We build waterjet trimming cells for plants that cut carpet, headliners and plastic panels. We now need our own floor-mounted six-axis industrial robot arm to carry the cutting head.

1. We need 150 arms a year. It is a premium product: uptime counts before price, but price still counts.
2. It carries 20 kg at 2.5 m, measured from the first axis to the wrist centre, with the load's centre up to 100 mm in front of the tool face.
3. It works a half turn either way from straight ahead. The tool tilts at least 100° either way from the forearm's line, and turns at least 240° either way about its own axis.
4. The first three axes reach 150°/s. The tool returns to a taught point within 0.2 mm.
5. Cutting water at 4,100 bar arrives near the floor in quarter-inch coned and threaded tube, and must reach the head in every pose. Cells run two shifts a day, and leaking seals are our customers' first complaint.
6. There is spray and grit all day, and the cell is hosed down. Motors and connections stay dry.
7. On a stop or a power failure every axis holds, and the jet shuts even if one valve sticks. A trained person can free one axis at a time by hand. If the first axis overruns at full speed, something mechanical catches it.
8. Our floors have three M16 studs on a 476 mm circle, one of them straight ahead, standing 85 mm high. The two rear ones have 30 mm guide sleeves up to 8 mm high.
9. The base with its connections, cable plugs apart, fits on 800 × 600 mm. The arm weighs no more than 550 kg.
10. The tool face is ISO 9409-1-40-4-M6.
11. Our cabinet supplies six 400 V servo axes, 24 V and a two-channel stop circuit, through one power cable and one signal cable. Air is at 6 bar.

## Design

**What full stretch asks**

I start with links of 1,095 mm and 1,230.5 mm, with offsets of 175 mm at the shoulder and the elbow. The wrist centre then reaches 175 + 1,095 + √(1,230.5² + 175²) = 2,513 mm. With its centre 100 mm in front of the tool face, the payload lies 2.53 m from axis 2, so it alone asks 20 × 9.81 × 2.53 = 496 N m. With the arm's own weight I estimate 2,300 N m.

A spring balancer or a parallel link would relieve axis 2, but both take room round the shoulder and limit the swing. A 20 N m motor through a 171:1 cycloidal reducer gives 20 × 171 × 0.8 = 2,736 N m continuously, so I leave the balancer out and keep −90° to +150°. The 23 N m brake holds 23 × 171 = 3,933 N m, 1.7 times the need. That is a thin margin, and axis 5 has about the same: its brake holds 0.64 × 100 = 64 N m against the 37 worked out below.

Axis 3 needs about 600 N m by estimate and gets 8 × 161 × 0.8 = 1,030. Axis 1 carries no weight, only inertia. The stretched, loaded arm holds an estimated 2.2 kJ at 175°/s, which is 2 × 2,200 / 3.05² = 473 kg m², and the 2,590 N m peak brings it to speed in 0.56 s.

At the wrist, 20 kg lies 189 mm from axis 5 and asks 37 N m of the 51 available. Axis 4 sees the same 37 N m when the wrist is bent square, and its reducer is rated at 76. Axis 6 has 17 N m.

I put motors 5 and 6 in the wrist. Driving from behind the elbow would need nested shafts the length of the forearm, and more bevel gears at the wrist. At 1.1 kg each, the two motors cost axis 3 only about 23 N m.

**Water past six joints**

At 4,100 bar a hose is stiff, and a swivel at every joint means six moving seals. Steel tube wound into coils has none. Turning a joint winds its coil, and the bending stress is E × radius × angle / length.

- Axis 2 has 8 turns of 106 mm radius, 5,328 mm of tube. Wound stress-free at mid-range, it turns 120° either way: 193,000 × 3.175 × 2.09 / 5,328 = 241 MPa. With the bending of its tail I estimate 292.
- Axis 3 has 7.14 turns, estimated at 253 MPa.
- Axes 4 to 6 share one long coil round the forearm. Its 19.0 m of active tube reaches 186 MPa at 330° of twist, and an estimated 281 with axis 5 bent. With 16 plain turns instead of 21 it would have 15.2 m, and reach 232 and 327.

I take 300 MPa as the fatigue limit, so these margins are thin. A crack would let out a cutting jet, so the coils need more turns, which cost width and weight; a fatigue test under pressure must show how many. The same 8-turn coil on axis 1 would see 361 MPa over 180°, so axis 1 gets the only swivel, on its centre line.

The tube is 6.35 mm outside and 2.15 mm inside. Pressure alone gives √3 × 410 × 10.08 / 8.93 = 802 MPa at the bore, above the 690 MPa yield. I therefore buy cold-worked 316 that is autofrettaged, and bend it cold.

The coils have a price. The controller must keep the sum of axes 4 and 6 within ±330°, and the shelf that carries the elbow coil ends axis 3 at −100°. Acetal plates enclose the two joint coils, and acetal guards keep the long one off the paint.

**A hollow waist and a full half turn**

Cables, air and the water riser all cross axis 1, so its centre must be open. A motor on the axis would close it. I stand the motor behind and drive a hollow reducer through a 30:120 spur pair, 139:1 in all. Axis 4 is hollow in the same way, with 44:60 teeth before a 50:1 strain wave reducer. About 0.7 m of free cable and hose takes the twist of the waist, 180 / 0.7 = 257° a metre, which their makers must confirm.

A fixed stop loses the angle that the stop and its lug fill, so it cannot allow 180° both ways. Here the turret's lug meets a sliding dog, near 172° if it lies in mid-slot, and pushes it to the end of its free travel at 182°. On an overrun a tube on the dog folds: 2.2 kJ over 44 mm is 50 kN on average, or 62 with the motor still pushing, which the tube must be sized for. The tube is replaced afterwards.

**Iron below, aluminium above**

At 150 a year, sand castings suit the hollow bodies, because dies would not pay back. They have draft, 2° as a rule, and 3 mm of stock where they are milled. Base, turret and lower arm are ductile iron for stiffness. Arm house, nose and wrist are A356, because axes 2 and 3 lift them.

The lower arm stands on one side only. A fork would need two hubs in line at each end. A single arm has both its hubs milled in one clamping and leaves its outer side free for coils and cables. It is twisted in return: about 122 kg hangs some 0.17 m to one side, or 200 N m, which its box section with 8 mm walls carries, though a slot and an oval window open it on the outer face: even as an open section it sees 3 × 200,000 / (600 × 8²) = 16 MPa, against a yield above 200. Twelve M16 screws on a 144 mm circle pass the 7,800 N m peak at 9 kN each. At a friction of 0.15 that needs 60 kN of preload. Class 8.8 can keep only 50 after a torque wrench's scatter, so class 10.9 or higher must be ordered.

The forearm is S355 tube, 101.6 × 4.8 mm, with turned ends welded on and then ground in line. Stiffness decides it: 20 kg at the tool face bends it about 0.15 mm (FL³/3EI over 945 mm from the nose bearing).

Brackets are laser-cut plate, small round parts are turned, and the spur gears are hobbed and nitrided. Motors, reducers, bearings, seals, valves, pressure fittings and the long coil are bought.

**Keeping water out and letting people in**

The seal of axis 1 sits on a collar under a slinger, and the well round the reducer drains. Sockets and board sit on a plate on four posts, wired with all sides open. A hood that carries no cable slides over them, so the back-up cell is changed with every plug in place.

The head opens by air and shuts by spring. A solenoid valve on the arm and a two-channel dump valve in the base can each vent it. Six sunk buttons release one brake each, and work only while a key is held turned. Fed from the cabinet alone they would be dead in a power failure, so their box holds a 24 V battery that the cabinet keeps charged.

Assembly runs upward: the waist with its reducer and first three pressure tubes, then lower arm, arm house, and nose with forearm. The wrist is built on the bench and bolted to the forearm. Spare harness in the forearm lets it be drawn off and unplugged in the open. The rest of the pressure line goes on after that.

**Check against the brief**

1. Volume: the processes suit 150 a year. Price: not costed. Uptime: not shown until the lives of reducers, belts and seals are worked out.
2. Reach met, 2,513 mm. Payload met on calculated torque, using assumed reducer ratings that the suppliers must confirm.
3. Half turn met, ±180°. Tilt: the joint turns ±120°, but near the ends the tool pushes the coil's last turns aside, so 100° with the coil on is to be tested. Tool turn: met, 240° even with axis 4 turned 90° the same way. Axis 5 bends both ways, so axis 4 need never pass 90°, and the controller allows the sum, 90 + 240 = 330°; the long coil's life there is open, see 5.
4. Speed: to be tested. The design speed is 175°/s, at which motor 2 must run at 175 / 6 × 171 = 4,988 rev/min. Return to a point: to be tested. The spur pair's 0.15 mm backlash alone allows 0.15 / 120 / 34.86 × 2,513 = 0.09 mm on reversal. The reducer's lost motion, up to 1 arcminute, adds 0.73 mm unless points are approached from one side.
5. Water to the head: coil life is missed at these thin margins, until the fatigue test has shown how many more turns the coils need. One joint still has a moving seal, whose life its maker must state.
6. Spray and hosing: to be tested. Motors 1 to 3, the brake release box and the solenoid valve stand in the spray, and need a protection class in their orders.
7. Holding: met by calculation, about 1.7 times at worst, on axes 2 and 5. Hand release: met, also during a power failure. The battery's 0.3 Ah feeds the largest brake, at 0.8 A, for about 20 minutes. The arm must be propped first, or it sinks. Jet shut-off and overrun: to be tested. If the head's valve or its exhaust valve sticks, only stopping the pump and bleeding it down shuts the jet, which the buyer must confirm.
8. Studs: the fit is met, the grade is to be confirmed. Sleeves: seats 8 mm deep leave an 8 mm sleeve no play, and must be cut deeper. I estimate 5,300 N m of tilt on an ordinary start and 9,000 at axis 2's peak, which puts 9,000 / 0.357 = 25 kN on one stud. An overrun at 70 kN, 0.216 m from the axis, adds 15 kN m of twist, or 21 kN of shear per stud.
9. Base met, about 693 × 500 mm. Mass met at about 494 kg, under 550.
10. Tool face: met in its diameters, holes and depth. Screw heads lie in the centre bore, and a flange of 12 mm would leave a tool's spigot only 4 mm above them. At 16 mm it leaves 8, where the standard asks 6.
11. Supplies: met, with one power socket, one signal socket and one air inlet.

The model that follows does not have the deeper sleeve seats, nor the turns that the fatigue test will add to the coils. Its release must wait for them.

design.py (build123d, millimetres) builds the pieces and their assembly, and ends with product, the parts list, where each made piece names the folder of its shop programs. Its other words: bodies: what moves as one, the first standing still; joins: how the copies of a body hold; joints: a tree, each at 0 in the pose drawn; stops: copies that meet at the end of a range; couples: gears, screws, belts and cables; springs: their two ends; cables: drawn only; order: each copy with the way it comes from, and how far; show: about six seconds of the product at work; stands: false if it is held, hung or bolted down; mounted: what a wall, door or bench holds; yearly: how many are made in a year; spec: the ratings, loads, sizes and flows of such a product; drives: what moves each axis; tools: tool points with their payload; unit: two parts of one bought reducer or screw. Part 1 of 6:

FILE: design.py
"""Six-axis industrial robot, 20 kg at 2.5 m, dressed for waterjet cutting."""
import math
from collections import namedtuple
from functools import cache

from build123d import *


# ---------------------------------------------------------------- axes
SHOULDER_X, SHOULDER_Z = 175, 495
LOWER_ARM = 1095
ELBOW_OFFSET = 175
UPPER_ARM = 1230.5
FLANGE_X = 89
POSE = {1: 0, 2: -15, 3: 31, 4: -28, 5: -25, 6: 26}
RANGE = {1: (-180, 180), 2: (-90, 150), 3: (-100, 75), 4: (-400, 400), 5: (-120, 120), 6: (-400, 400)}  # the elbow coil's shelf ends axis 3 at -100
# The controller also keeps the sum of axes 4 and 6 within this. It winds the forearm coil's 19.0 m to 186 MPa either way, 281 with the bend of axis 5
# and under the tube's fatigue limit of 300, and asks 4.6 N m of axis 6
WRIST_TWIST = 330
SPEED = {1: 175, 2: 175, 3: 175, 4: 360, 5: 360, 6: 500}
PAYLOAD = 20

FLOOR = Location()
TURRET = Rot(0, 0, POSE[1])
ARM = TURRET * Pos(SHOULDER_X, 0, SHOULDER_Z) * Rot(0, POSE[2], 0)
HOUSE = ARM * Pos(0, 0, LOWER_ARM) * Rot(0, POSE[3], 0)
TUBE = HOUSE * Pos(0, 0, ELBOW_OFFSET) * Rot(POSE[4], 0, 0)
WRIST = TUBE * Pos(UPPER_ARM, 0, 0)
TILT = WRIST * Rot(0, POSE[5], 0)
TOOL = TILT * Rot(POSE[6], 0, 0)

# ---------------------------------------------------------------- shop standards
STOCK = 3  # left on cast faces that are machined
DRAFT, LUG_DRAFT = 2, 1.5
LEAD_IN = 0.5
# Machined joints without a ring or gasket (deck, bulkhead, hubs, nose, motor plate, rear cover, wrist neck, trunnion, reducers 5 and 6) are closed with flange sealant, which is not drawn
FIT = 0.04  # play of a pilot in its seat, off the diameter
PRESS = 0.02  # interference of a bearing ring: seats N7, shafts m5; half of it on the smallest
PITCH = {3: 0.5, 4: 0.7, 5: 0.8, 6: 1, 8: 1.25, 10: 1.5, 12: 1.75, 14: 1, 16: 2, 20: 1.5, 22: 1.5}
CLEAR = {3: 3.4, 4: 4.5, 5: 5.5, 6: 6.6, 8: 9, 10: 11, 12: 13.5, 16: 17.5}
HEAD = {3: 5.5, 4: 7, 5: 8.5, 6: 10, 8: 13, 10: 16, 12: 18, 16: 24}
PLATE = 6.35  # quarter-inch plate of the brackets
PLATE_BEND = 11
TOP_BAR_THICK = 9.53
# Pressure tube for 4100 bar: quarter-inch 316, cold-worked to a yield of 690 MPa and autofrettaged by its mill; it is bent cold and never heated
HP_TUBE, HP_BORE, HP_BEND = 6.35, 2.15, 32
HP_THREAD, HP_SEAT = 14, 2  # each end is coned, and threaded 1/4-28 left-hand for its collar; the cone's seat lies this far from a coupling's middle
PITCH[HP_TUBE] = 0.907

DOWEL = (10, 24)  # clocks the three big hubs
SMALL_DOWEL = (6, 12)  # round dowels are m6 in H7, drawn at their nominal size
WRIST_DOWEL = (4, 8)  # clocks the outputs of axes 5 and 6
DIAMOND_LAND = 1  # a pin beside a pilot or a first pin is a diamond pin, its two lands square to the line of centres; the nose's also serves the arm tube and the tool adapter
ZERO_MARK = (2.5, 2.5)  # diameter and depth; a pair at each axis lines up at its zero, which sets the encoder's turn count

# ---------------------------------------------------------------- bought drives
Bolts = namedtuple("Bolts", "size count circle start")
Motor = namedtuple("Motor", "frame length flange pilot bolts shaft shaft_length key newton_metres brake grams")  # brake: the N m that it holds
MOTOR_130 = Motor(130, 300, 14, 110, Bolts(8, 4, 145, 45), 24, 58, 8, 20, 23, 17000)
MOTOR_110 = Motor(110, 305, 14, 95, Bolts(8, 4, 130, 45), 19, 65, 6, 8, 8, 10500)
MOTOR_80 = Motor(80, 165, 9, 70, Bolts(6, 4, 90, 45), 14, 40, 5, 2.4, 2.4, 3300)
MOTOR_60 = Motor(60, 100, 9, 50, Bolts(5, 4, 70, 45), 10, 21, 3, 0.64, 0.64, 1100)  # 200 W
MOTOR_PILOT = {130: 5, 110: 5, 80: 3, 60: 3}  # height, by frame
MOTOR_RING, MOTOR_RING_SEAT = 2, (2.6, 1.55)  # O-ring round the pilots of motors 1 to 3, and width and depth of its counterbore
KEYWAY, KEY_PLAY = {24: 15.3, 19: 12.3, 14: 9.3, 10: 6.4}, 0.3  # DIN 6885, from the axis
CENTRE_BOLT, CENTRE_THREAD, INPUT_WEB = {130: 8, 110: 6}, 19, 14  # by frame: DIN 332 thread in the shaft's end; its depth; the input gear's web under that bolt
CAP_SCREWS = (52, 34, 7)  # on the large motors' sides: spacing, distance from the tail, head
# A reducer's output face is its z = 0 and its body lies below; flange: from and to, under that face; grams: case, output, input; bolt circles and pilots are estimated from the type's size
Reducer = namedtuple("Reducer", "outside pilot length flange case_bolts output output_bolts spigot input ratio grams")
REDUCER_1 = Reducer(347, 260, 102, (56, 78), Bolts(12, 8, 316, 22.5), 222, Bolts(16, 12, 188, 15), 110, 84, 34.86, (22000, 31600, 2000))  # its bearing allows 8800 N m of tilt, and 17600 for a moment
REDUCER_2 = Reducer(325, 284, 110, (40, 65), Bolts(12, 16, 304, 11.25), 244, Bolts(16, 12, 144, 15), 110, 40, 171, (14350, 29000, 950))
REDUCER_3 = Reducer(244, 208, 90, (25, 43), Bolts(10, 12, 226, 15), 176, Bolts(12, 12, 118, 15), 80, 34, 161, (6400, 10450, 550))
REDUCER_4 = Reducer(142, 120, 62, (35, 50), Bolts(5, 12, 131, 15), 100, Bolts(8, 8, 62, 22.5), 44, 46, 50, (1300, 1450, 350))
REDUCER_5 = Reducer(90, 52, 29, (8.5, 29), Bolts(3, 12, 84, 0), 70, Bolts(3, 12, 62, 15), 0, 10, 100, (380, 380, 70))  # size 20, hat type, without input bearings; clocked so that the belt runs between the case screws' heads
REDUCER_6 = Reducer(70, 52, 28, (3, 24), Bolts(3, 8, 62, 22.5), 50, Bolts(4, 6, 17, 30), 0, 10, 50, (270, 360, 20))
DOWEL_5_SPOTS, DOWEL_6_SPOTS = ((31, 0),), ((-18, 0), (18, 0))  # on the output faces
SPIGOT_HEIGHT = 5
O_RING, O_RING_GROOVE = 3, (4, 2.5)  # cord; width and depth of its groove
SEAL_GRIP = 0.3  # a rubber-cased lip seal is this much larger than its seat
BACKLASH = 0.15

# ---------------------------------------------------------------- base
DRUM_R, DRUM_TOP, DRUM_CHAMFER = 212, 116, (16, 20)  # the chamfer's width and height
NECK_R, NECK_TOP = 150, 151
WELL_R = 137
DECK_UNDER, DECK_TOP, DECK_R = 75, 110, 114
BASE_WALL = 13
RIM_Z = 3  # the drum's rim stands clear of the floor
FOOT_ANGLES = (0, 120, 240)
FOOT_TIP, FOOT_PAD = 268, 34
ANCHORS, ANCHOR_STUD = Bolts(16, 3, 476, 0), 85  # the studs stand this far out of the site's floor
ANCHOR_WASHER, ANCHOR_NUT = (17, 30, 3), (24, 14.8)  # ISO 7089; ISO 4032, across flats and height
GUIDE_SLEEVE = (30, 8)  # H7 seats under the two rear anchors, for the site's guide sleeves
RIB_ANGLES = (30, 50, 70, 90, 270, 290, 310, 330)
RIB_WIDTH, RIB_SLOPE = 22, ((194, DRUM_TOP + 10), (NECK_R - 4, NECK_TOP - 2))
RIB_HOLE = (8, 12, 0.4)  # thread, depth, share of the way up the slope
MARK_1_ANGLE = 80
WELL_DRAINS = Bolts(10, 4, 250, 0)  # plain holes in the floor round reducer 1
GREASE_DRAIN, DRAIN_COCK_Z = (0, 63), 40  # the way out under reducer 1, and its cock in the drum's far wall
DRAIN_FITTING = (10, 14, 12, 8)  # thread, across flats, height, hose
COVER_POST, COVER_POSTS = (10, 60, 9), Bolts(6, 3, REDUCER_1.output_bolts.circle, 0)  # across flats, length, stud
BASE_COVER = (394, 1.9)  # water leaves by the gap round it
# A lug of the turret pushes a dog along a slot, so that axis 1 stops just past 180 degrees each way. On an overrun a tube on the dog
# folds at 50 to 70 kN and takes the 2.2 kJ of the loaded arm at full speed within its stroke; it is changed afterwards
STOP_R, STOP_TOP, STOP_TRAVEL = 216, 163, 38
STOP_BOSS, STOP_TRENCH = ((-262, 160), (-188, 160), (-172, 112)), (-259, 155)  # half its plan; rear edge and half width of the trench that it lies in
STOP_DOG, STOP_NECK, STOP_PLAY = (37.5, 70, 32), (26, 28, 70), 0.5  # foot and neck: across the slot, along it, height
CRUSH_TUBE, CRUSH_SEAT, CRUSH_STROKE = (25.4, 2.4, 73), (25.5, 5), 44  # diameter, wall, length; its seat in the dog
STOP_SLOT = STOP_DOG[1] + 2 * (CRUSH_TUBE[2] - CRUSH_SEAT[1] + STOP_TRAVEL)
STOP_PLATE, STOP_PLATE_CORNER = (80, 292, 12.7), (11, 34)
STOP_PLATE_SPOTS = [(u, side * v) for u in (-28, 28) for side in (-1, 1) for v in (15, 55, 105)]
BOX_REAR, BOX_HALF, BOX_TOP = -310, 166, 198
BOX_MIDDLE = 102
WINDOW = (228, 128)
BULKHEAD, BULKHEAD_SPOTS = (268, 162, 4.76), ((248, 90), (100, 146))  # shuts the window, so that the hood is a dry room
DUMP_VALVE, DUMP_VALVE_AT, DUMP_VALVE_SCREWS = (40, 64, 36), (-8, -28), 24  # behind the bulkhead
DUMP_VALVE_PORTS = ((18, -20), (12, 20))  # air and lead, which reach through the bulkhead: diameter, height on the valve
POST_SPOTS = (284, 140)
# Sockets, air inlet and board sit on a plate on four posts, and are wired with all four sides open; the hood slides over it and carries no line
HOOD = (89.8, 324, 180)  # depth, width, height
SOCKET_PLATE, HOOD_WINDOW = (304, 160, 4.76), (260, 132)
HOOD_SPOTS, VISOR_SPOTS = ((-142, 0), (142, 0), (-70, -73), (70, -73)), ((-70, 73), (70, 73))
VISOR = 22  # stands out over the plugs
HOOD_GASKET, HOOD_SLIT = (328, 184, 8, 4), 0.5  # width, height, rim, free thickness; gap at the hood's corners
POST = (10, 85, 9)  # across flats, length, stud
HOOD_SHEET, HOOD_BEND = 1.9, 2
POWER_SOCKET, POWER_SOCKET_HOLES = (-70, -22, 85, 34), (103, 32)  # place on the plate and body; size 16B
AIR_INLET, AIR_INLET_LENGTH = (4, -50, 22), 18  # place on the plate and thread
SOCKET_FLANGE, SOCKET_BODY = 8, (-34, 22)  # thickness; ends of the body, from the plate's outer face
EARTH_SPOTS, EARTH_LUG = ((142, 0), (-116, 30)), (5.3, 10, 1, 20)  # on the base and on the plate; bore, eye, thickness, length
SIGNAL_SOCKET = (-70, 42, 26)
BOARD = (120, 80, 1.6)
BOARD_AT, BOARD_HOLES, BOARD_GAP = (62, 14), (108, 68), 12
STANDOFF, EARTH_BUSH = (3, BOARD_GAP, 7, 4.2), (5, BOARD_GAP, 9, 7.2)  # blind clinch standoffs: thread, length, depth, diameter
CELL_AT, CELL_HOLES = (28, -4), (2.64, (-23.24, 6), (23.24, -6))  # the holder of the 3.6 V AA back-up cell; diameter and places of its two pegs
BOARD_PLUGS = {"signal": (-22, 28), "encoder 1": (-36, -28), "encoder 2": (-12, -28), "encoders 3 to 6": (22, -28), "brake release": (37.5, 28), "brakes": (-36, 14)}

# ---------------------------------------------------------------- turret
SKIRT_R, SKIRT_TOP = 176, 280
SKIRT_UNDER = DECK_TOP + REDUCER_1.flange[1]
STOP_BLOCK, STOP_BLOCK_HALF = ((184, 179), (240, 179), (240, 275), (165, 230), (165, 196), (184, 196)), 18  # the turret's lug in side view
GEARS_1 = (2, 30, 120)  # module, pinion, wheel
MOTOR_1_X = -GEARS_1[0] * (GEARS_1[1] + GEARS_1[2]) / 2
MOTOR_1_Z = 300
BEARING_1, BEARING_1_Z = (80, 100, 10), 256  # 6816, tight on the wheel's hub and free to slide in the turret, so that it comes out with reducer 1
WHEEL_1_Z, WHEEL_1_WIDTH, WHEEL_1_BORE, WHEEL_1_HUB = 228, 20, 70, 85
WHEEL_1_BOLTS = Bolts(6, 8, 112, 22.5)
PINION_1 = (24, 40, 34)  # face width, hub diameter, hub length
SLEEVE_1 = (60, 50.8, 215)  # outside, bore, length; stainless, and ground where its seals run
SLEEVE_1_RING, SLEEVE_1_RING_Z = (59, O_RING), DECK_TOP + 8  # O-ring between the sleeve and the reducer's output
SLEEVE_BUSH = (46, 58, 4, 12)  # bore, flange, its thickness, shank
# Power and feedback of motors 1 and 2, brake release, the two trunks, air: diameter, angle round the riser, gland in the bulkhead
WAIST_CABLES = ((10, 153, (-102, -22)), (7, 121, (30, -48)), (12, 368, (-38, -22)), (7, 94, (62, -48)), (6, 183, (62, 44)), (14, 222, (-70, -22)), (10, 270, (94, -40)), (14, 318, None))
WAIST_RING = 15.5
CableClamp = namedtuple("CableClamp", "ways height spacing")  # ways: diameter and place of each line; spacing: of the two screws
CABLE_CLAMP_LENGTH, CABLE_CLAMP_CAP = 18, 12  # along the lines, and over their middles
TURRET_CLAMP, TURRET_CLAMP_PAD = CableClamp(((10, -13), (7, -2), (12, 21), (7, 8), (6, -24)), 50, 66), (20, 126, 277)
TURRET_CLAMP_BOSS = (20, 22)  # diameter, and depth from the pad: keeps the clamp's screw holes out of the gear room
FOOT_CLAMP, FOOT_CLAMP_Y = CableClamp(((14, -18), (10, 0), (14, 18)), 38, 66), -190  # on the shoulder bracket's foot
SLEEVE_1_FLANGE, SLEEVE_1_BOLTS = (92, 6), Bolts(6, 4, 78, 45)
# The seal stands proud of a collar from which water runs off, under a slinger on the sleeve's end
SEAL_1, SEAL_1_Z = (60, 75, 8), 279
SEAL_COLLAR, SLINGER = (46, 286), (86, 51, 0.91)  # radius and top; outside, bore, thickness
SHOULDER_R = 183
SHOULDER_RIM_Y, MOTOR_2_Y = -62, 65
WEB_UNDER = 216
WEB_POCKET = ((86, 280), (148, 280), (148, 254), (198, 254), (260, 346), (175, 324), (108, 338), (60, 375))  # cored from the far side
HUB_2_Y = -100
BRACKET_PAD, BRACKET_SPOTS = (22, -126, 288), (52, 26)  # under the shoulder coil's bracket
BUFFER = (30, 15, 12)  # diameter, height, stud
BUFFER_2_REAR = (-60, -132, 345)
BUFFER_2_FRONT, BUFFER_2_SLANT = (143, -132, 246), 30
SWITCH_PAD, SWITCH_SPOTS = (-210, -34, 240), 30
SWITCH_BRACKET = (4.76, 56, 28, 54, 108)  # sheet, width, foot, slant, upright
SWITCH_BOX, SWITCH_SCREWS = (52, 100, 40), 50  # the box also holds the battery of the brake release
SWITCH_POCKET, SWITCH_BUTTON, KEY_SWITCH = (10, 6), (8, 3), (19, 3)  # diameter and depth or height: each button is sunk in its pocket
SWIVEL_PAD, SWIVEL_PAD_SPOTS = (BUFFER_2_REAR[0], -23, BUFFER_2_REAR[2]), 22
SWIVEL_PLATE = (-78, 16, -44, 26)  # x from, to, y from, to
TAB_X, TAB_SPOTS, TAB = 298, 22, (112, 30)

# ---------------------------------------------------------------- lower arm
ARM_FACE_Y, ARM_PARTING_Y, ARM_RIM_Y = -245, -172, -218
ARM_WALL = 8
# z, half width, half width of the outer face, y of the inner face
ARM_ROWS = ((0, 140, 96, -108), (180, 133, 91, -105), (365, 126, 88, -97), (548, 121, 86, -93), (730, 114, 82, -108), (912, 103, 73, -130), (LOWER_ARM, 96, 64, -138))
HUB_3_Y = -130
POCKET_2 = (104, -134)  # radius, floor
POCKET_3 = (76, -156)
ARM_CABLE_Y = -196
TRUNK_CLAMP, TRUNK_CLAMP_Z = CableClamp(((14, -8), (10, 8)), 50, 42), 30  # in both hub pockets
ARM_EARTH_SPOT = (-36, -30)  # in the pocket of axis 2
ARM_SLOT = (44, 218, 352)  # width, length, z
ARM_OVAL = (112, 48, 141)
ARM_BOSSES = ((-57, 236), (57, 236), (-57, 535), (57, 535), (-51, 848), (51, 848), (24, 958), (30, 194))
ARM_BOSS = (30, 7)
TIE_HOLES, TIE_HOLE = ((-14, 497), (24, 497)), 6
CABLE_TIE = (13.5, 1.2, 4.8, 6)  # bore, thickness, width, and what is left of its tail
# the air hose where it is tied, on the lower arm and under the arm house: place and heading
ARM_HOSE = ((1, -262, 198, (0, 0, 1)), (3, -262, 283, (0, 0, 1)), (2, -262, 363, (0, 0, 1)), (8, -262, 497, (0.05, 0, 1)), (5, -262, 593, (-0.15, 0, 1)), (-17, -262, 691, (-0.3, 0, 1)), (-43, -262, 775, (-0.2, 0, 1)), (-52, -262, 883, (0.05, 0, 1)))
HOUSE_HOSE = ((98, -240, 116, (1, 0.2, 0.4)), (191, -212, 132, (1, 0.6, -0.1)), (238, -170, 110, (0.6, 0.9, -0.7)), (266, -120, 67, (0.3, 1, -0.7)))
# Wherever the lower arm's face is shut, the tie has a foot and a ribbed peg, which fasten the hose to the arm
MOUNTED_HOSE = [stop for stop in ARM_HOSE if abs(stop[2] - ARM_SLOT[2]) > ARM_SLOT[1] / 2]
TIE_MOUNT, TIE_PEG_GRIP = (12, 2, 4.5), 0.06  # foot, its thickness, stem
STOP_LUG = (36, 165, -94)  # diameter, distance from axis 3, y of its end
VALVE_PAD = (130, ARM_PARTING_Y, 362)
AIR_VALVE = (34, 54, 22, 38)  # width, length, height, screw spacing

# ---------------------------------------------------------------- arm house
HOUSE_REAR, HOUSE_FRONT = -70, 205
NOSE_Z, NOSE_R = 200, 128
# x, half width, bottom, top, fullness
HOUSE_ROWS = ((HOUSE_REAR - STOCK, 119, 115, 338, 3.6), (0, 121, 96, 342, 3.6), (70, 122, 84, 340, 3.3), (140, 125, 76, 335, 2.6), (HOUSE_FRONT + STOCK, NOSE_R, NOSE_Z - NOSE_R, NOSE_Z + NOSE_R, 2))
COVER_ROWS = ((HOUSE_REAR + STOCK, 119, 115, 338, 3.6), (-92, 117, 118, 335, 3.6), (-114, 112, 124, 324, 3.5), (-134, 102, 134, 300, 3.3), (-148, 86, 150, 270, 3))
HOUSE_WALL, COVER_WALL = 9, 5
COVER_MIDDLE = 226
COVER_SPOTS, COVER_SEAT_X = [(y, COVER_MIDDLE + z) for y in (-87, 87) for z in (-81, 81)], -82
PANEL_Y = -130
PANEL = (-66, 96, 146, 306)  # x from, to, z from, to
PANEL_HOLES = ((-50, 209), (-50, 289), (76, 209), (76, 289))
PANEL_BOSS = (24, 25)  # diameter, and depth from the panel: keeps the two lower holes out of the motor room
SHELF_SPOTS, SHELF_TOP = ((-44, 169), (70, 186)), 198  # a driver passes the pressure tube at both screws
ELBOW_R, ELBOW_FAR_Y = 142, 110
MOTOR_3_Y = 6
LUG_3 = (199, -112, 0)  # front, near side and underside of the buffer lug
BUFFER_3 = (166, -96)
BUFFER_3_REAR = (-161, BUFFER_3[1], 71)  # meets the lower arm before the elbow coil's shelf does
GLAND, SMALL_GLAND, GLAND_THREAD = (20, 24, 20, 14.6), (8, 11, 14, 4.4), 9  # thread, across flats, height, bore
NEAR_GLANDS = ((122, 116), (156, 118))
FAR_GLANDS, FAR_GLAND_Y = ((20, 190), (20, 226)), 126
LEAD_GLAND = (156, 38, 52)  # of the solenoid valve's lead, on the far side of the buffer lug
HOSE_PLATE_SPOTS = ((18, 14), (18, 46))
# x, radius, height of the centre
NOSE_TIP = 398
NOSE_ROWS = ((HOUSE_FRONT - STOCK, NOSE_R, NOSE_Z), (240, 122, 201), (290, 105, 198), (345, 87, 188), (382, 77, 179), (NOSE_TIP + STOCK, 71, ELBOW_OFFSET))
NOSE_SEAM = (3, 1.2)  # the row at which the nose steps down, and by how much
NOSE_BOLTS, NOSE_BOLT_X = Bolts(8, 8, 226, 22.5), 229
GREASE_4_SPOTS = ((234, 325, 32), (250, 81, 21))  # filler on top and drain below: x, z, wall
GEARS_4 = (1.5, 44, 60)
MOTOR_4_Z = ELBOW_OFFSET + GEARS_4[0] * (GEARS_4[1] + GEARS_4[2]) / 2
WHEEL_4_X, WHEEL_4_WIDTH, WHEEL_4_BORE = 239, 14, 42
WHEEL_4_BOLTS = Bolts(4, 6, 53, 30)
PINION_4 = (16, 30, 14)
MOTOR_PLATE, MOTOR_PLATE_PLAY = (206, 200, 212), 0.2  # diameter, x from, to
MOTOR_PLATE_SPOTS = ((-91, 0), (91, 0), (-74, 52), (74, 52))
JUNCTION, JUNCTION_AT, JUNCTION_SCREWS = (34, 68, 50), (62, -20), 54
OUTPUT_4_X = 315
BEARING_4, BEARING_4_X = (90, 125, 22), 363  # NCF 2918, whose rollers are free to slide along
NOSE_PRESS = 0.06  # its outer ring is tighter than the others, since the aluminium grows away from it when warm
SEAL_4, SEAL_RING_4 = (100, 125, 12), (90, 100, 16)  # the seal and the stainless ring that it runs on
JOURNAL_RELIEF, JOURNAL_WEB = (87, 46), 13  # diameter and length that pass freely through seal and bearing; the web under its screws
SLEEVE_4 = (32, 25.4, 126)
SEAL_SLEEVE_4 = (32, 42, 7)

# ---------------------------------------------------------------- arm tube and wrist
TUBE_D, TUBE_WALL = 101.6, 4.8
TUBE_FROM, TUBE_TO = 425, 895
TUBE_SPIGOT = (0.2, 25)  # play and length
WRIST_REAR = -240
WRIST_NECK_R, WRIST_FLANGE, WRIST_COLLAR = 69, 12, 16
WRIST_BOLTS = Bolts(6, 8, 124, 22.5)
WRIST_SPIGOT, WRIST_NECK_BORE = 86, 78  # the bore lets a long driver through to the journal's screws
# The wrist carries its motors' four sockets on a plate in its neck, and behind them on two posts the clamp of the harness. The harness has spare turns
# in the arm tube, so the wrist is drawn off with its plugs in the open
WRIST_SOCKET_PLATE, NECK_WAY = (77, 3.04), ((22, 36), (0, 38))  # diameter and thickness; a quarter of the cored way behind it
LEAD_SOCKET, LEAD_CONNECTOR, LEAD_THREAD = (14, 17, 4, 9), (15, 45), 12  # thread, across flats, its height, barrel; the plug's diameter and length; M12 x 1 of IEC 61076-2
CLAMP_POST, CLAMP_POST_SPOTS, HARNESS_CLAMP = (10, 70, 12), ((-31, 0), (31, 0)), (74, 12)  # across flats, length, stud; the clamp's diameter and thickness
WRIST_CABLES = ((7, -12, 25), (5, 12, 25), (5, 12, -25), (7, -12, -25))  # power and feedback of motors 6 and 5: diameter, place in the neck
SPARE_TURNS = (30, 450, 830, 3)  # radius, from, to, turns: 0.3 m of spare harness
WRIST_HALF, WRIST_R = 70, 61
WRIST_BODY_X = -218
WRIST_WALL = 9
FORK_HALF, THROAT_X = 39.5, -72
CHANNEL_Y = 48  # seats of the motor plates in the belt channels
MOTOR_5_X, MOTOR_6_X = -112.5, -175  # belts of 325 and 450
WRIST_PLATE, WRIST_PLATE_SPOTS, BELT_TAKE_UP = (60, 98, 4.76), (38, 88), 2
GASKET, GASKET_SHEET = 0.8, 1  # squeezed, free
COVER_THICK = 4.2
WRIST_COVER_SPOTS = [(x, z) for x in (-200, -125, -50) for z in (-56.5, 56.5)] + [(40, -40), (40, 40)]
CAP_D, CAP_Y = 88, 87
CAP_RIB = (-152, 57, 13)  # from, to, width
TILT_R, TILT_HALF, TILT_FRONT = 48, 37, 49
OUTPUT_5_Y, TILT_WEB, TILT_SCREW_SEAT = -25, 10.5, (6.5, 48)  # the web under reducer 5, and the counterbores of its screws
WAVE_5, WAVE_5_RECESS = (50, 7), (54, 2)  # its wave generator, and the room before it
INPUT_FLANGE, INPUT_FLANGE_BOLTS = (103, 3.5, 30, 2.5), Bolts(3, 12, 97, 0)  # diameter, thickness, hub, spigot: holds reducer 5 in the fork, and its input bearings
OUTPUT_6_X = TILT_FRONT + REDUCER_6.flange[1]
BEARING_5, BEARING_5_Y = (70, 90, 10), 45.5  # 6814; its inner ring finds its place on the trunnion, and is bonded there
SEAL_5 = (70, 80, 5)  # between that bearing and the fork's gap
BEARING_BOSS_Y, REDUCER_BOSS_Y = BEARING_5_Y + BEARING_5[2] + 0.5, REDUCER_5.length - OUTPUT_5_Y
BEARING_6, BEARING_6_Y = (10, 22, 6), (24, 45.5)  # 6900
BEARING_6_X, BEARING_5_INPUT_Y = (25.5, 36), (35, 45.5)  # two more carry the input of reducer 6, and two that of reducer 5
# On each input a spacer parts the inner rings, which lie between a collar and the gear or pulley; the outer rings lie on both sides of a shoulder
SHAFT_SPACER, SHAFT_COLLAR, BEARING_SHOULDER, SHAFT_STEP = (10.1, 13, 4.5), (12.5, 2), 18, 0.3  # bore, diameter, length; diameter, length; bore; how far a shaft's step stays short of what clamps it
CARRIER, CARRIER_BOLTS = (28, 46, 3), Bolts(3, 4, 37, 45)  # of the bearings of reducer 6's input: pilot, flange, its thickness
CARRIER_SHIM = 0.46  # chosen at fitting, to set the mitre gears' mesh
TRUNNION_BOLTS, TRUNNION_SPIGOT, TRUNNION_FACE = Bolts(4, 6, 61, 30), 52, 53.5
MITRE = (1, 20, 4, 16, 21)  # module, teeth, face width, hub, mounting distance
MITRE_BORE, MITRE_PIN, MITRE_PIN_Z = 8, (3, 16), 16.5
PULLEY_TEETH, BELT_PITCH, BELT_WIDTH = 20, 5, 9  # HTD 5M
PULLEY_D, PULLEY_GROOVE = 30.7, (3.2, 2.2)
PULLEY_Y, PULLEY_HUB, PULLEY_LENGTH = 51.5, 6.5, 17.5
PULLEY_KEY, PULLEY_KEY_Z, PULLEY_SCREW_Z = (3, 12), 8.5, 4  # side and length; where key and set screw lie along a pulley
BELT_FLANGE = (34, 1.9)  # keeps each belt on its driven pulley
TOOL_BOLTS, TOOL_RIM, TOOL_BORE = Bolts(6, 4, 40, 45), 50, 25  # ISO 9409-1-40-4-M6

# ---------------------------------------------------------------- waterjet dress
COIL_PLATE, COIL_PLATE_THICK = 248, 8
SPACERS, SPACER = Bolts(8, 3, 160, 90), (19.05, 64)
SHOULDER_PLATE_Y, SHOULDER_PLATE_TURN, SHOULDER_PLATE_DROP = -400, -4, 7
ELBOW_PLATE_Y, ELBOW_PLATE_RISE = -420, 15
PLATE_PACK = 2 * COIL_PLATE_THICK + SPACER[1]
SHELF_Z = 134
JOINT_COIL = (106, 6.8, 8)  # radius, pitch, turns
# Each joint coil is free of stress in the middle of its axis's range: degrees that it is wound further than it sits
SHOULDER_COIL_FREE, ELBOW_COIL_FREE = POSE[2] - sum(RANGE[2]) / 2, sum(RANGE[3]) / 2 - POSE[3]
SHOULDER_COIL_TURN, SHOULDER_CLAMP, SHOULDER_COUPLING = 208, 130, 178  # the last two along the lead
ELBOW_COIL_TURN, ELBOW_CLAMP, ELBOW_LEAD, ELBOW_TURNS = -8, 80, 158, 7.14
COIL_TAIL, ARM_COUPLING = 120, 335  # each joint coil leaves along its tangent to a corner; the coupling of the two tails, from the lower corner
CLAMP_PAD = 9.53  # steel under a tube clamp, through a notch of the liner
# The forearm coil is one length without a joint, as its maker winds it; it is drawn in two parts, the plain turns and those that bend with the wrist
ARM_COIL, ARM_COIL_X = (121, -656 / 21, 21), 520  # left-handed
# its last turns, one by one: place along axis 4, radius, rise, lean
LAST_TURNS = ((ARM_COIL_X - ARM_COIL[1] * ARM_COIL[2], ARM_COIL[0], 0, 0), (1238, 126, 10, 0.2), (1288, 132, 28, 0.25), (1326, 128, 46, 0.3), (1362, 100, 56, 0.36))
LAST_QUARTERS, LAST_STRAIGHT = 14, (-30, 62)  # of those turns; ends of the straight that follows them across the tool
PILOT_TUBE, PILOT_BESIDE = 4, 5.4  # the pilot air, and its distance from the coil that it is tied to
PLATE_WASHER = (8.4, 24, 2)  # ISO 7093
LINE_COUPLING, GLAND_NUT = (19, 56), (16, 8)  # across flats, length
LINE_ELBOW = (26, 8)  # its block, and the cones' seats from its middle
INLET_ANGLE, INLET_Z, INLET_R = 60, 47, 254  # the riser leaves the drum's far wall, and is coupled to the pump's line outside it
INLET_NOTCH, INLET_CLAMP_R = 44, 204
RISER_SHIELD, RISER_SHIELD_ENDS = (14, 7), (190, 324)  # outside and bore; radius at which it starts, height at which it ends
RISER_CUP, RISER_CUP_FLOOR = (24, 20, 32, 22), 12  # round the swivel's gland nut: outside, bore, length, collar
SWIVEL, SWIVEL_SCREWS = (24, 48, 32), 34  # on axis 1, over the sleeve
SWIVEL_PORT, SWIVEL_SPINDLE = (22, 18), (14, 24, 6)  # the port's height and its cone's seat; the spindle's diameter, its end and its cone's seat under the body
FEED_RISE_Y, FEED_TOP, FEED_KINK = 100, 692, 339
# The supply crosses the lower arm's plane close under the hub, where the arm never comes: x and z of its bight's outer and inner corner, y of its near leg
BIGHT_OUTER, BIGHT_INNER, BIGHT_NEAR_Y = (304, 202), (80, 322), -300
BIGHT_COUPLING, BIGHT_CLAMP, BIGHT_RETURN = 74, 136, 272  # the coupling before the outer corner, the clamp after it, and the last corner along the shoulder coil's lead
SIDE_RUN, SIDE_COUPLING = ((-67, -162, 186), (384, 138)), 185  # along the arm house: its two corners, and the coupling from the first
ARCH = (244, 366)  # the heights of the two corners over the forearm
MANIFOLD, MANIFOLD_AT, MANIFOLD_SCREWS = (50, 60, 16), (77, 27), ((66, 44), (88, 10))  # behind the hose plate
HOSE_HOLES, HOSE_FITTING = ((66, 10), (88, 44)), (18, 14)  # diameter and height of the manifold's two fittings
TUBE_CLAMP, TUBE_GRIP = (28, 24, 12, 18), 0.04  # width, length, height, screw spacing; its groove bites this far
TUBE_CLAMP_GAP, TUBE_CLAMP_HEEL = 0.5, 1.5  # it stands on a heel and on the tube, so that its screws squeeze any tube within tolerance
GUARD = (560, 126, 6)  # rear end, height, thickness
GUARD_Y = WRIST_HALF + GASKET + COVER_THICK
CLAMP_X = (592, 938)
CLAMP_LENGTH, CLAMP_LUG, CLAMP_GAP, CLAMP_EAR = 54, 75, 1, 17
CLAMP_SPOTS = ((-19, -28), (0, -28), (19, -28), (0, 40))
SIDE_BAR, SIDE_BAR_SPOTS = (112, 466, 166, 214), ((130, 190), (168, 190))
TOP_BAR, TOP_BAR_SPOTS = (222, 538, 270, 296), ((238, 283), (272, 283))
TOP_BAR_Y = ARM_COIL[0] - HP_TUBE / 2 - TOP_BAR_THICK
ADAPTER = (53.975, 58)
CROSS_PLATE, CROSS_CLAMP = (56, 184), 76
HOLDER, HOLDER_SEAT = (44, 72), 22
PILOT_VALVE_AT = 45
HEAD_LENGTH, HEAD_INLET_Z, HEAD_PORT = 104, 46, (10, 32)  # its port's seat and end
TOOL_TUBE_BOW = (64, -10)  # before the cross plate: how far it stands out, and the height at which it turns back
TOOL_TUBE_CORNERS, TOOL_TUBE_SWEEP = ((210, -72, -152), (304, -74, -84)), 54  # under the head, and their radius
TOOL_TUBE_SIDE = (-58, -78, 78)  # y of the corner before and after these, z over the head


# ---------------------------------------------------------------- features
UP = (Align.CENTER, Align.CENTER, Align.MIN)
WAYS = {"+X": ((1, 0, 0), (0, 1, 0)), "-X": ((-1, 0, 0), (0, -1, 0)), "+Y": ((0, 1, 0), (-1, 0, 0)), "-Y": ((0, -1, 0), (1, 0, 0)), "+Z": ((0, 0, 1), (1, 0, 0)), "-Z": ((0, 0, -1), (1, 0, 0))}
Seat = namedtuple("Seat", "name plane d rise fit", defaults=(False,))  # a round cut that rises from its floor; a fit is H7, with a lead-in at its mouth
Flat = namedtuple("Flat", "name plane width height rise corner", defaults=(0,))  # a pad that is faced; with a corner radius, a pocket
Holes = namedtuple("Holes", "name plane spots d depth kind through", defaults=("drill", False))  # kind: drill, flat, tap, ream or sink


def facing(way, x=0, y=0, z=0):
    """The plane through a point that looks that way. On upright planes the second coordinate points up."""
    return Plane((x, y, z), x_dir=WAYS[way][1], z_dir=WAYS[way][0])


def polar(r, angle):
    return r * math.cos(math.radians(angle)), r * math.sin(math.radians(angle))


def circle_of(bolts):
    return [polar(bolts.circle / 2, bolts.start + 360 * k / bolts.count) for k in range(bolts.count)]


def corners(width, height):
    return [(u * width / 2, v * height / 2) for u, v in ((1, 1), (-1, 1), (-1, -1), (1, -1))]


def run_out(holes):
    """How far the drill goes on under a blind thread or a blind reamed hole."""
    return 0 if holes.through else 3 * PITCH[holes.d] if holes.kind == "tap" else 1 if holes.kind == "ream" else 0


def cutters(f):
    """What a seat, a flat or a set of holes takes away."""
    if isinstance(f, Flat):
        return [Solid.extrude(f.plane * outline(corners(f.width, f.height), f.corner), f.plane.z_dir * f.rise)]
    r = f.d / 2
    if isinstance(f, Seat):
        wall = [(r, f.rise - LEAD_IN), (r + 2 * LEAD_IN, f.rise + LEAD_IN)] if f.fit else [(r, f.rise)]
        return [f.plane * spun([(0, 0), (r, 0), *wall, (0, wall[-1][1])])]
    steps = [(r, 0), (r - f.depth, -f.depth)] if f.kind == "sink" else [(r, -f.depth - 0.5 * f.through)]
    if run_out(f):
        core = r - (PITCH[f.d] / 2 if f.kind == "tap" else 0.1)
        steps += [(core, -f.depth), (core, -f.depth - run_out(f))]
    tool = spun([(0, 0.5), (r, 0.5), *steps, (0, steps[-1][1])])
    return [f.plane.location * Pos(*spot) * tool for spot in f.spots]


def cut_features(features):
    """Takes seats and flats, then holes, out of the part that is being built."""
    for holes in (False, True):
        if tools := [tool for f in features if isinstance(f, Holes) == holes for tool in cutters(f)]:
            add(tools, mode=Mode.SUBTRACT, clean=False)


def spun(points, rounded=(), radius=0):
    """A solid of revolution about z from its half section (r, z); the corners listed are rounded."""
    return Solid.revolve(Plane.XZ * outline(points, {k: radius for k in rounded}), 360, Axis.Z)


def outline(points, radii=0):
    """A polygon as a face, with one radius at all its corners or {corner: radius}."""
    radii = radii if isinstance(radii, dict) else dict.fromkeys(range(len(points)), radii)
    with BuildSketch() as sketch:
        Polygon(*points, align=None)
        for k, radius in radii.items():
            if radius:
                fillet(sketch.vertices().sort_by_distance((*points[k], 0))[0], radius)
    face = sketch.face()
    return face if face.normal_at().Z > 0 else -face


def drafted(plane, points, length, radius=0, draft=DRAFT):
    """A boss that rises from a plane with draft."""
    return Solid.extrude_taper(plane * outline(points, radius), plane.z_dir * length, draft)


def hole_bosses(plane, spots, d, depth):
    """Round bosses that are cast behind the blind holes of a face."""
    boss = spun([(0, -depth), (d / 2, -depth), (d / 2 + 2, 0), (0, 0)], (1,), 3)
    return [plane.location * Pos(*spot) * boss for spot in spots]


def oval(x, half, bottom, top, fullness, wall=0):
    """A full oval across x; fullness 2 is an ellipse."""
    half, high, middle = half - wall, (top - bottom) / 2 - wall, (top + bottom) / 2
    rays = [polar(1, 360 * k / 32) for k in range(32)]
    reach = [(abs(c) ** fullness + abs(s) ** fullness) ** (-1 / fullness) for c, s in rays]
    return Wire([Edge.make_spline([Vector(x, half * r * s, middle - high * r * c) for (c, s), r in zip(rays, reach)], periodic=True, parameters=list(range(33)))])


def stepped(steps, edge=LEAD_IN, bore=False):
    """One side of a turned section from steps (diameter, z from, z to), with every outside corner broken."""
    out, sign = [], -1 if bore else 1
    for k, (d, z0, z1) in enumerate(steps):
        r = d / 2
        proud = [not 0 <= j < len(steps) or sign * (d - steps[j][0]) > 0 for j in (k - 1, k + 1)]
        broken = [min(edge, abs(d - steps[j][0]) / 4) if 0 <= j < len(steps) else edge for j in (k - 1, k + 1)]
        out += [(r - sign * broken[0], z0), (r, z0 + broken[0])] if proud[0] else [(r, z0)]
        out += [(r, z1 - broken[1]), (r - sign * broken[1], z1)] if proud[1] else [(r, z1)]
    return out


def turned(outside, inside=(), edge=LEAD_IN):
    """Revolves a stepped outside and a stepped bore."""
    hollow = stepped(inside, edge, True) if inside else [(0, outside[0][1]), (0, outside[-1][2])]
    return spun(stepped(outside, edge) + hollow[::-1])


def gear_outline(module, teeth):
    """Involute teeth of 20 degrees, one of them centred on +x; the blank gives their tips."""
    pitch, involute = module * teeth / 2, lambda a: math.tan(a) - a
    base, tip, root = pitch * math.cos(math.radians(20)), pitch + module + 0.05, pitch - 1.25 * module
    half = lambda r: math.degrees((math.pi * module - BACKLASH) / 4 / pitch + involute(math.radians(20)) - involute(math.acos(min(base / r, 1))))
    edges, step = [], 360 / teeth
    for k in range(teeth):
        at = lambda r, side, turn=k * step: polar(r, turn + side * half(r))
        edges += [Edge.make_three_point_arc(*(at(r, -1) for r in (root, pitch, tip))), Edge.make_three_point_arc(at(tip, -1), at(tip, 0), at(tip, 1)), Edge.make_three_point_arc(*(at(r, 1) for r in (tip, pitch, root)))]
        edges.append(Edge.make_three_point_arc(at(root, 1), polar(root, (k + 0.5) * step), at(root, -1, (k + 1) * step)))
    return Face(Wire(edges))


Bend = namedtuple("Bend", "start end angle radius")  # the line at which a bend begins; what lies left of it is folded
Sheet = namedtuple("Sheet", "flat thickness bends holes", defaults=((), ()))


def k_factor(radius, thickness):
    return 0.38 if radius <= thickness else 0.43


def allowance(angle, radius, thickness):
    return math.radians(abs(angle)) * (radius + k_factor(radius, thickness) * thickness)


def blank(face, holes=(), windows=()):
    """A flat blank with round holes (diameter, spots) and shaped windows."""
    with BuildSketch() as sketch:
        add(face)
        for d, spots in holes:
            with Locations(*spots):
                Circle(d / 2, mode=Mode.SUBTRACT)
        for window in windows:
            add(window, mode=Mode.SUBTRACT)
    return sketch.face()


def sheet_part(sheet):
    """Extrudes a blank, folds it from the outermost bend inward, and drills and taps it."""
    t = sheet.thickness
    with BuildPart() as part:
        extrude(sheet.flat, t, dir=(0, 0, 1))
        for bend in reversed(sheet.bends):
            start, along = Vector(bend.start), Vector(bend.end) - Vector(bend.start)
            across = along.normalized().rotate(Axis.Z, 90)
            zone = across * allowance(bend.angle, bend.radius, t)
            hinge = Axis(start + Vector(0, 0, t + bend.radius if bend.angle > 0 else -bend.radius), along if bend.angle > 0 else -along)
            leaf = part.part.split(Plane(start, z_dir=across), Keep.TOP)
            leaf = min(leaf if isinstance(leaf, list) else leaf.solids(), key=lambda solid: solid.distance_to(start + along / 2))
            flange = leaf.split(Plane(start + zone, z_dir=across), Keep.TOP)
            add(leaf, mode=Mode.SUBTRACT)
            edge = Face(Wire.make_polygon([start, start + along, start + along + Vector(0, 0, t), start + Vector(0, 0, t)]))
            add([Solid.revolve(edge, abs(bend.angle), hinge), flange.translate(-zone).rotate(hinge, abs(bend.angle))])
        cut_features(sheet.holes)
    return part.part


Tube = namedtuple("Tube", "lead coil tail wide", defaults=((), (), {}))  # the corners before and after its turns; coil: radius, pitch, turns; wide: {corner: radius} of bends wider than the usual


def bent_line(points, wide):
    with BuildLine() as line:
        if len(points) > 2:
            FilletPolyline(*points, radius=[wide.get(k, HP_BEND) for k in range(1, len(points) - 1)])
        else:
            Line(*points)
    return line.wire()


def tube_wall(d=HP_TUBE, bore=HP_BORE):
    return blank(Face(Wire.make_circle(d / 2)), [(bore, [(0, 0)])])


def tube_part(tube):
    """Pressure tube, bent at each corner. Its turns go about z from (-radius, 0), to the left hand if the pitch is negative."""
    wall = tube_wall()
    with BuildPart() as part:
        for run in filter(None, (tube.lead, tube.tail)):
            add(Solid.sweep(Plane(run[0], z_dir=Vector(run[1]) - Vector(run[0])) * wall, bent_line(run, tube.wide)), clean=False)
        if tube.coil:
            radius, pitch, turns = tube.coil
            count = math.ceil(2 * turns)
            share = turns / count
            path = Edge.make_helix(abs(pitch), abs(pitch) * share, radius, normal=(0, 0, 1 if pitch > 0 else -1), lefthand=pitch < 0)
            path = path.rotate(Axis.Z, 180 - math.degrees(math.atan2((path @ 0).Y, (path @ 0).X)))
            bow = Solid.sweep(facing("-Y", -radius) * wall, path, is_frenet=True)
            add([Pos(0, 0, k * share * pitch) * Rot(0, 0, 360 * k * share) * bow for k in range(count)], clean=False)
    return part.part


# ---------------------------------------------------------------- base
@cache
def base_body():
    sole, (inset, drop) = facing("+Z", z=RIM_Z), DRUM_CHAMFER
    with BuildPart() as foot:
        add(drafted(sole, [(120, -70), (215, -56), (FOOT_TIP, -36), (FOOT_TIP, 36), (215, 56), (120, 70)], NECK_TOP, {2: 16, 3: 16}))
        extrude(Plane.XZ * outline([(110, 0), (280, 0), (280, FOOT_PAD - 4), (205, DRUM_TOP + 6), (NECK_R - 4, NECK_TOP - 4), (110, NECK_TOP - 4)]), 80, both=True, mode=Mode.INTERSECT)
        add(drafted(facing("+Z", z=FOOT_PAD + STOCK), [(115, -54), (260, -21), (260, 21), (115, 54)], NECK_TOP, 8, -DRAFT), mode=Mode.SUBTRACT)
        add(drafted(facing("-Z", z=RIM_Z), [(203, -48), (FOOT_TIP - 4, -29), (FOOT_TIP - 4, 29), (203, 48)], RIM_Z + STOCK, 10, 10))
    with BuildPart() as rib:
        add(drafted(facing("+Z", z=DRUM_TOP - 12), [(140, -RIB_WIDTH / 2 - 1), (204, -RIB_WIDTH / 2 - 1), (204, RIB_WIDTH / 2 + 1), (140, RIB_WIDTH / 2 + 1)], 60))
        extrude(Plane.XZ * outline([(130, 100), (196, 100), *RIB_SLOPE, (130, RIB_SLOPE[1][1])]), 20, both=True, mode=Mode.INTERSECT)
    with BuildPart() as tunnel:
        rear, (edge, half) = BOX_REAR - 2 * STOCK, STOP_TRENCH
        add(drafted(sole, [(rear, -BOX_HALF - 4), (-90, -BOX_HALF - 4), (-90, BOX_HALF + 4), (rear, BOX_HALF + 4)], BOX_TOP + 5, 0, 1.2))
        extrude(Plane.XZ * outline([(-330, 0), (-330, BOX_TOP), (-226, BOX_TOP), (-186, DRUM_TOP + 4), (-80, DRUM_TOP - 4), (-80, 0)], {2: 14, 3: 14}), 200, both=True, mode=Mode.INTERSECT)
        add(drafted(facing("+Z", z=STOP_TOP), [(edge, -half), (-150, -half), (-150, half), (edge, half)], 50, 8, -DRAFT), mode=Mode.SUBTRACT)
    with BuildPart() as body:
        add(spun([(0, RIM_Z), (DRUM_R, RIM_Z), (DRUM_R - 3, DRUM_TOP - drop), (DRUM_R - inset, DRUM_TOP), (NECK_R + 2, DRUM_TOP + 5), (NECK_R, NECK_TOP), (0, NECK_TOP)], (2, 3, 4), 8))
        add([tunnel.part, drafted(facing("-Z", z=STOP_TOP + STOCK), [(x, -y) for x, y in STOP_BOSS] + list(STOP_BOSS[::-1]), STOP_TOP + STOCK - DRUM_TOP + 8, 6, -DRAFT)])
        add([Rot(0, 0, angle) * foot.part for angle in FOOT_ANGLES])
        add([Rot(0, 0, angle) * rib.part for angle in RIB_ANGLES])
        floor = DECK_TOP + STOCK
        add(spun([(0, floor), (DECK_R - 1, floor), (DECK_R + 3, DECK_TOP - 2), (WELL_R - 1, DECK_TOP - 2), (WELL_R + 1, NECK_TOP + 5), (0, NECK_TOP + 5)], (3,), 6), mode=Mode.SUBTRACT)
    return body.part

@cache
def base_room():
    """The hollow under the deck, and the tunnel under the stop to the connector box."""
    inner, half = DRUM_R - BASE_WALL, BOX_HALF - BASE_WALL
    with BuildPart() as room:
        add(spun([(0, -30), (inner - 1, -30), (inner, RIM_Z), (inner - 2.5, 90), (188, DRUM_TOP - 13), (160, DRUM_TOP - 10), (152, DECK_UNDER + 13), (120, DECK_UNDER + 13), (108, DECK_UNDER - STOCK), (27, DECK_UNDER - STOCK),
                  (25, DECK_TOP + 35), (0, DECK_TOP + 35)], (3, 4, 5, 6), 8))
        behind = STOP_TRENCH[0] - 12
        side = [(BOX_REAR + 18, 16), (BOX_REAR + 18, BOX_TOP - 12), (behind, BOX_TOP - 12), (behind, 146), (-246, 118), (-200, 118), (-194, DRUM_TOP - 10), (-176, DRUM_TOP - 15), (-150, 70), (-110, 70), (-110, 16)]
        extrude(Plane.XZ * outline(side, {0: 6, 1: 6, 2: 6}), half, both=True)
        extrude(facing("-X", BOX_REAR + 24, 0, BOX_MIDDLE) * outline(corners(*WINDOW), 24), 70)
    return room.part


# ---------------------------------------------------------------- turret
def shoulder_outline(y, r, inset):
    """The upright's side view: the round gear housing and the web down to the skirt."""
    front, rear = Vector(200 - inset, WEB_UNDER + inset), Vector(62 + inset, WEB_UNDER + inset)
    centre = Vector(SHOULDER_X, SHOULDER_Z)
    touch = lambda p, side: centre + (p - centre).normalized().rotate(Axis.Z, side * math.degrees(math.acos(r / (p - centre).length))) * r
    waist = Vector(58 + inset, 300)
    with BuildLine() as line:
        Polyline(touch(waist, -1), waist, rear, front, touch(front, 1))
        ThreePointArc(touch(front, 1), centre + Vector(0, r), touch(waist, -1))
    return facing("-Y", y=y) * line.wire()


@cache
def turret_body():
    near, far = facing("-Y"), facing("+Y")
    mirrored = lambda points: [(-x, z) for x, z in points]
    gear_box = [(MOTOR_1_X - 64, 205), (-100, 205), (-88, MOTOR_1_Z + STOCK + 2), (MOTOR_1_X - 64, MOTOR_1_Z + STOCK + 2)]
    x, y, z = BUFFER_2_REAR
    rear_lug = [(x - 24, 230), (x + 24, 230), (x + 20, z + 7), (x - 20, z + 7)]
    x, y, z = BRACKET_PAD
    pad = [(x - 46, 230), (x + 46, 230), (x + 46, z + 8), (x - 46, z + 8)]
    x, y, z = BUFFER_2_FRONT
    out, along, proud = Vector(*polar(1, BUFFER_2_SLANT)), Vector(*polar(1, BUFFER_2_SLANT + 90)), -y * math.tan(math.radians(LUG_DRAFT))
    front_lug = [tuple(Vector(x, z) + out * u + along * v)[:2] for u, v in ((proud, -24), (proud, 24), (-70, 36), (-70, -10))]
    with BuildPart() as body:
        under, (collar, high) = SKIRT_UNDER - STOCK, SEAL_COLLAR
        add(spun([(0, under), (SKIRT_R, under), (SKIRT_R, SKIRT_TOP - 4), (0, SKIRT_TOP + 4)], (2,), 24))
        add(spun([(0, high - 16), (collar + 12, high - 16), (collar - 1, high + 1), (0, high + 1)]))
        add([drafted(near, STOP_BLOCK, STOP_BLOCK_HALF, 3), drafted(far, mirrored(STOP_BLOCK), STOP_BLOCK_HALF, 3)])
        add([drafted(near, gear_box, 66, 10), drafted(far, mirrored(gear_box), 66, 10)])
        sections = [shoulder_outline(SHOULDER_RIM_Y, SHOULDER_R - 3, 3), shoulder_outline(0, SHOULDER_R, 0), shoulder_outline(20, SHOULDER_R - 1, 1), shoulder_outline(MOTOR_2_Y - 4, 152, 12)]
        add(Solid.make_loft(sections, ruled=True))
        add(facing("+Y", SHOULDER_X, MOTOR_2_Y - 6, SHOULDER_Z) * spun([(0, 0), (100, 0), (96, 6 + STOCK), (0, 6 + STOCK)]))
        add(drafted(facing("+Y", TAB_X, MOTOR_2_Y - 8, SHOULDER_Z), corners(46, 34), 8 + STOCK, 6, 8))
        add([drafted(near, lug, 152, 6, LUG_DRAFT) for lug in (rear_lug, pad, front_lug)])
    return body.part


@cache
def turret_rooms():
    """The gear room of axis 1, the reducer seat of axis 2, and the pocket in the web between them."""
    seat, roof, boss = REDUCER_1.pilot / 2 - STOCK, WHEEL_1_Z + WHEEL_1_WIDTH + 16, BEARING_1_Z + 1
    race, seal, (collar, high) = BEARING_1[1] / 2 - STOCK, SEAL_1[1] / 2 - STOCK, SEAL_COLLAR
    with BuildPart() as gears:
        add(spun([(0, 146), (seat, 146), (seat, WHEEL_1_Z - 16), (132, WHEEL_1_Z - 10), (132, roof), (68, roof + 3), (60, boss), (race, boss), (seal, boss + 8), (seal, high), (collar, high), (collar, high + 20), (28, high + 38), (0, high + 38)], (4,), 8))
        with Locations((MOTOR_1_X, 0, 0)):
            add(spun([(0, WHEEL_1_Z - 6), (MOTOR_110.pilot / 2 - STOCK, WHEEL_1_Z - 6), (MOTOR_110.pilot / 2 - STOCK, 340), (0, 340)], (1,), 6))
        add(hole_bosses(TURRET_CLAMP_FACE, pair(TURRET_CLAMP.spacing), *TURRET_CLAMP_BOSS), mode=Mode.SUBTRACT)
    flange, bore, pilot = HUB_2_Y + REDUCER_2.flange[1] - STOCK, REDUCER_2.pilot / 2 - STOCK, MOTOR_130.pilot / 2 - STOCK
    rim = REDUCER_2.outside / 2 + 5
    seat_2 = spun([(0, -110), (rim - 2, -110), (rim, flange), (bore, flange), (bore, 9), (130, 18), (114, 38), (pilot, 38), (pilot - 2, 105), (0, 105)], (6,), 10)
    web = drafted(facing("+Y", y=SHOULDER_RIM_Y + 32), [(-x, z) for x, z in WEB_POCKET], 136, 7, 1.2)
    return gears.part, facing("+Y", SHOULDER_X, 0, SHOULDER_Z) * seat_2, web


# ---------------------------------------------------------------- lower arm
def arm_points(half, face, inner, wall=0):
    """Half the section of the lower arm: a flat outer face, a chamfer, a drafted flank and a small inner chamfer."""
    slip = 0.42 * wall
    return [(face - slip, ARM_FACE_Y + wall), (half - 2 - wall, ARM_FACE_Y + 30 + slip), (half - wall, ARM_PARTING_Y), (half - 2 - wall, inner - 16 - slip), (half - 24 - slip, inner - wall)]


def arm_section(z, *sizes, wall=0):
    points = arm_points(*sizes, wall)
    points += [(-x, y) for x, y in reversed(points)]
    return Pos(0, 0, z) * outline(points, {k: 14 - wall for k in (0, 1, 3, 4, 5, 6, 8, 9)}).outer_wire()


@cache
def lower_arm_body():
    with BuildPart() as body:
        add(Solid.make_loft([arm_section(*row) for row in ARM_ROWS]))
        for (z, *sizes), way in ((ARM_ROWS[0], 1), (ARM_ROWS[-1], -1)):
            half = outline([(0, ARM_FACE_Y), *arm_points(*sizes), (0, sizes[2])], dict.fromkeys((1, 2, 4, 5), 14))
            add(Solid.revolve(Pos(0, 0, z) * half, 180, Axis((0, 0, z), (0, way, 0))))
        for z, way, step in ((0, 1, 76), (LOWER_ARM, -1, 50)):
            relief = [(ARM_RIM_Y, z + way * step), (-260, z + way * (step + 6)), (-260, z - way * 200), (ARM_RIM_Y, z - way * 200)]
            extrude(Plane.YZ * outline(relief, {0: 5}), 200, both=True, mode=Mode.SUBTRACT)
        for z, y, r in ((0, HUB_2_Y, REDUCER_2.output / 2 + 4), (LOWER_ARM, HUB_3_Y, REDUCER_3.output / 2)):
            add(facing("+Y", 0, y + STOCK, z) * spun([(0, -32), (r + 2, -32), (r, 0), (0, 0)]))
        d, high = ARM_BOSS
        boss = spun([(0, -3), (d / 2 + 1, -3), (d / 2 - 2, high), (0, high)], (2,), 3)
        add([facing("-Y", x, ARM_FACE_Y, z) * boss for x, z in ARM_BOSSES])
        x, y, z = VALVE_PAD
        add(drafted(facing("+X", x - 10, y, z), corners(AIR_VALVE[0] + 6, AIR_VALVE[1] + 6), 10 + STOCK, 6, 8))
        d, distance, y = STOP_LUG
        add(facing("+Y", 0, y, LOWER_ARM - distance) * spun([(0, -40), (d / 2 + 2, -40), (d / 2, 0), (0, 0)], (2,), 4))
    return body.part


@cache
def lower_arm_room():
    """The hollow of the arm with its two hub pockets, the cable ways into them and the two windows."""
    with BuildPart() as room:
        add(Solid.make_loft([arm_section(*row, wall=ARM_WALL) for row in ARM_ROWS]))
        ends = [(0, 40), (ARM_RIM_Y + 10, 40), (ARM_RIM_Y + 10, 92), (-300, 92), (-300, LOWER_ARM - 66), (ARM_RIM_Y + 10, LOWER_ARM - 66), (ARM_RIM_Y + 10, LOWER_ARM - 56), (0, LOWER_ARM - 56)]
        extrude(Plane.YZ * outline(ends), 200, both=True, mode=Mode.INTERSECT)
        for z, (r, floor) in ((0, POCKET_2), (LOWER_ARM, POCKET_3)):
            with Locations(facing("-Y", z=z)):
                Cylinder(r + 13, 600, mode=Mode.SUBTRACT)
        for z, way in ((0, 1), (LOWER_ARM, -1)):
            extrude(Pos(0, ARM_CABLE_Y, z + way * 40) * outline(corners(84, 52), 14), 100, dir=(0, 0, way))
        add(lower_arm_openings())
    return room.part


def lower_arm_openings():
    """The two hub pockets, the long slot and the oval window, each carried out past the outer face."""
    pockets = [facing("-Y", 0, floor, z) * spun([(0, STOCK), (r - 3, STOCK), (r, floor - ARM_RIM_Y), (r - 2, 150), (0, 150)], (1,), 4) for z, (r, floor) in ((0, POCKET_2), (LOWER_ARM, POCKET_3))]
    windows = [drafted(facing("-Y", 0, ARM_FACE_Y + 20, z), corners(w, h), 55, min(w, h) / 2 - 2, LUG_DRAFT) for w, h, z in (ARM_SLOT, ARM_OVAL)]
    return pockets + windows


# ---------------------------------------------------------------- arm house
@cache
def house_body():
    near, far = facing("-Y"), facing("+Y")
    x0, x1, z0, z1 = PANEL
    front, side, under = LUG_3
    lug = [(96, under - STOCK - 2), (front + STOCK + 1, under - STOCK - 2), (front + STOCK + 1, 142), (96, 142)]
    x, y, z = BUFFER_3_REAR
    sole = z + y * math.tan(math.radians(LUG_DRAFT))
    rear_lug = [(x - 20, sole), (x + 61, sole), (x + 71, z + 37), (x - 20, z + 22)]
    with BuildPart() as body:
        add(Solid.make_loft([oval(*row) for row in HOUSE_ROWS]))
        flange = HUB_3_Y + REDUCER_3.flange[1] - STOCK
        add(far * spun([(0, flange - 14), (ELBOW_R - 4, flange - 14), (ELBOW_R, 0), (ELBOW_R - 5, ELBOW_FAR_Y), (0, ELBOW_FAR_Y)], (3,), 10))
        add(drafted(facing("-Y", y=-40), [(x0 - 2, z0 - 6), (x1 + 4, z0 - 6), (x1 + 4, z1 + 4), (x0 - 2, z1 + 4)], -PANEL_Y + STOCK - 40, 14))
        add(drafted(facing("-Y", y=-60), [(x1 - 10, SIDE_BAR[2] - 6), (HOUSE_FRONT - 6, SIDE_BAR[2] - 6), (HOUSE_FRONT - 6, SIDE_BAR[3] + 6), (x1 - 10, SIDE_BAR[3] + 6)], -PANEL_Y + STOCK - 59, 8))
        add([drafted(near, lug, STOCK - side, 8, 1.2), drafted(far, [(-x, z) for x, z in lug], 40, 8, 1.2)])
        add(drafted(near, rear_lug, STOCK - side, 5, LUG_DRAFT))
        add([drafted(facing("-Y", 168, side, z), corners(52, 13), 9, 4, 8) for z in (24, 50, 76)])
        (x, low), (x, high) = FAR_GLANDS
        add(drafted(facing("+Y", x, 100, (low + high) / 2), corners(44, high - low + 44), FAR_GLAND_Y + STOCK - 100, 16, 4))
    return body.part
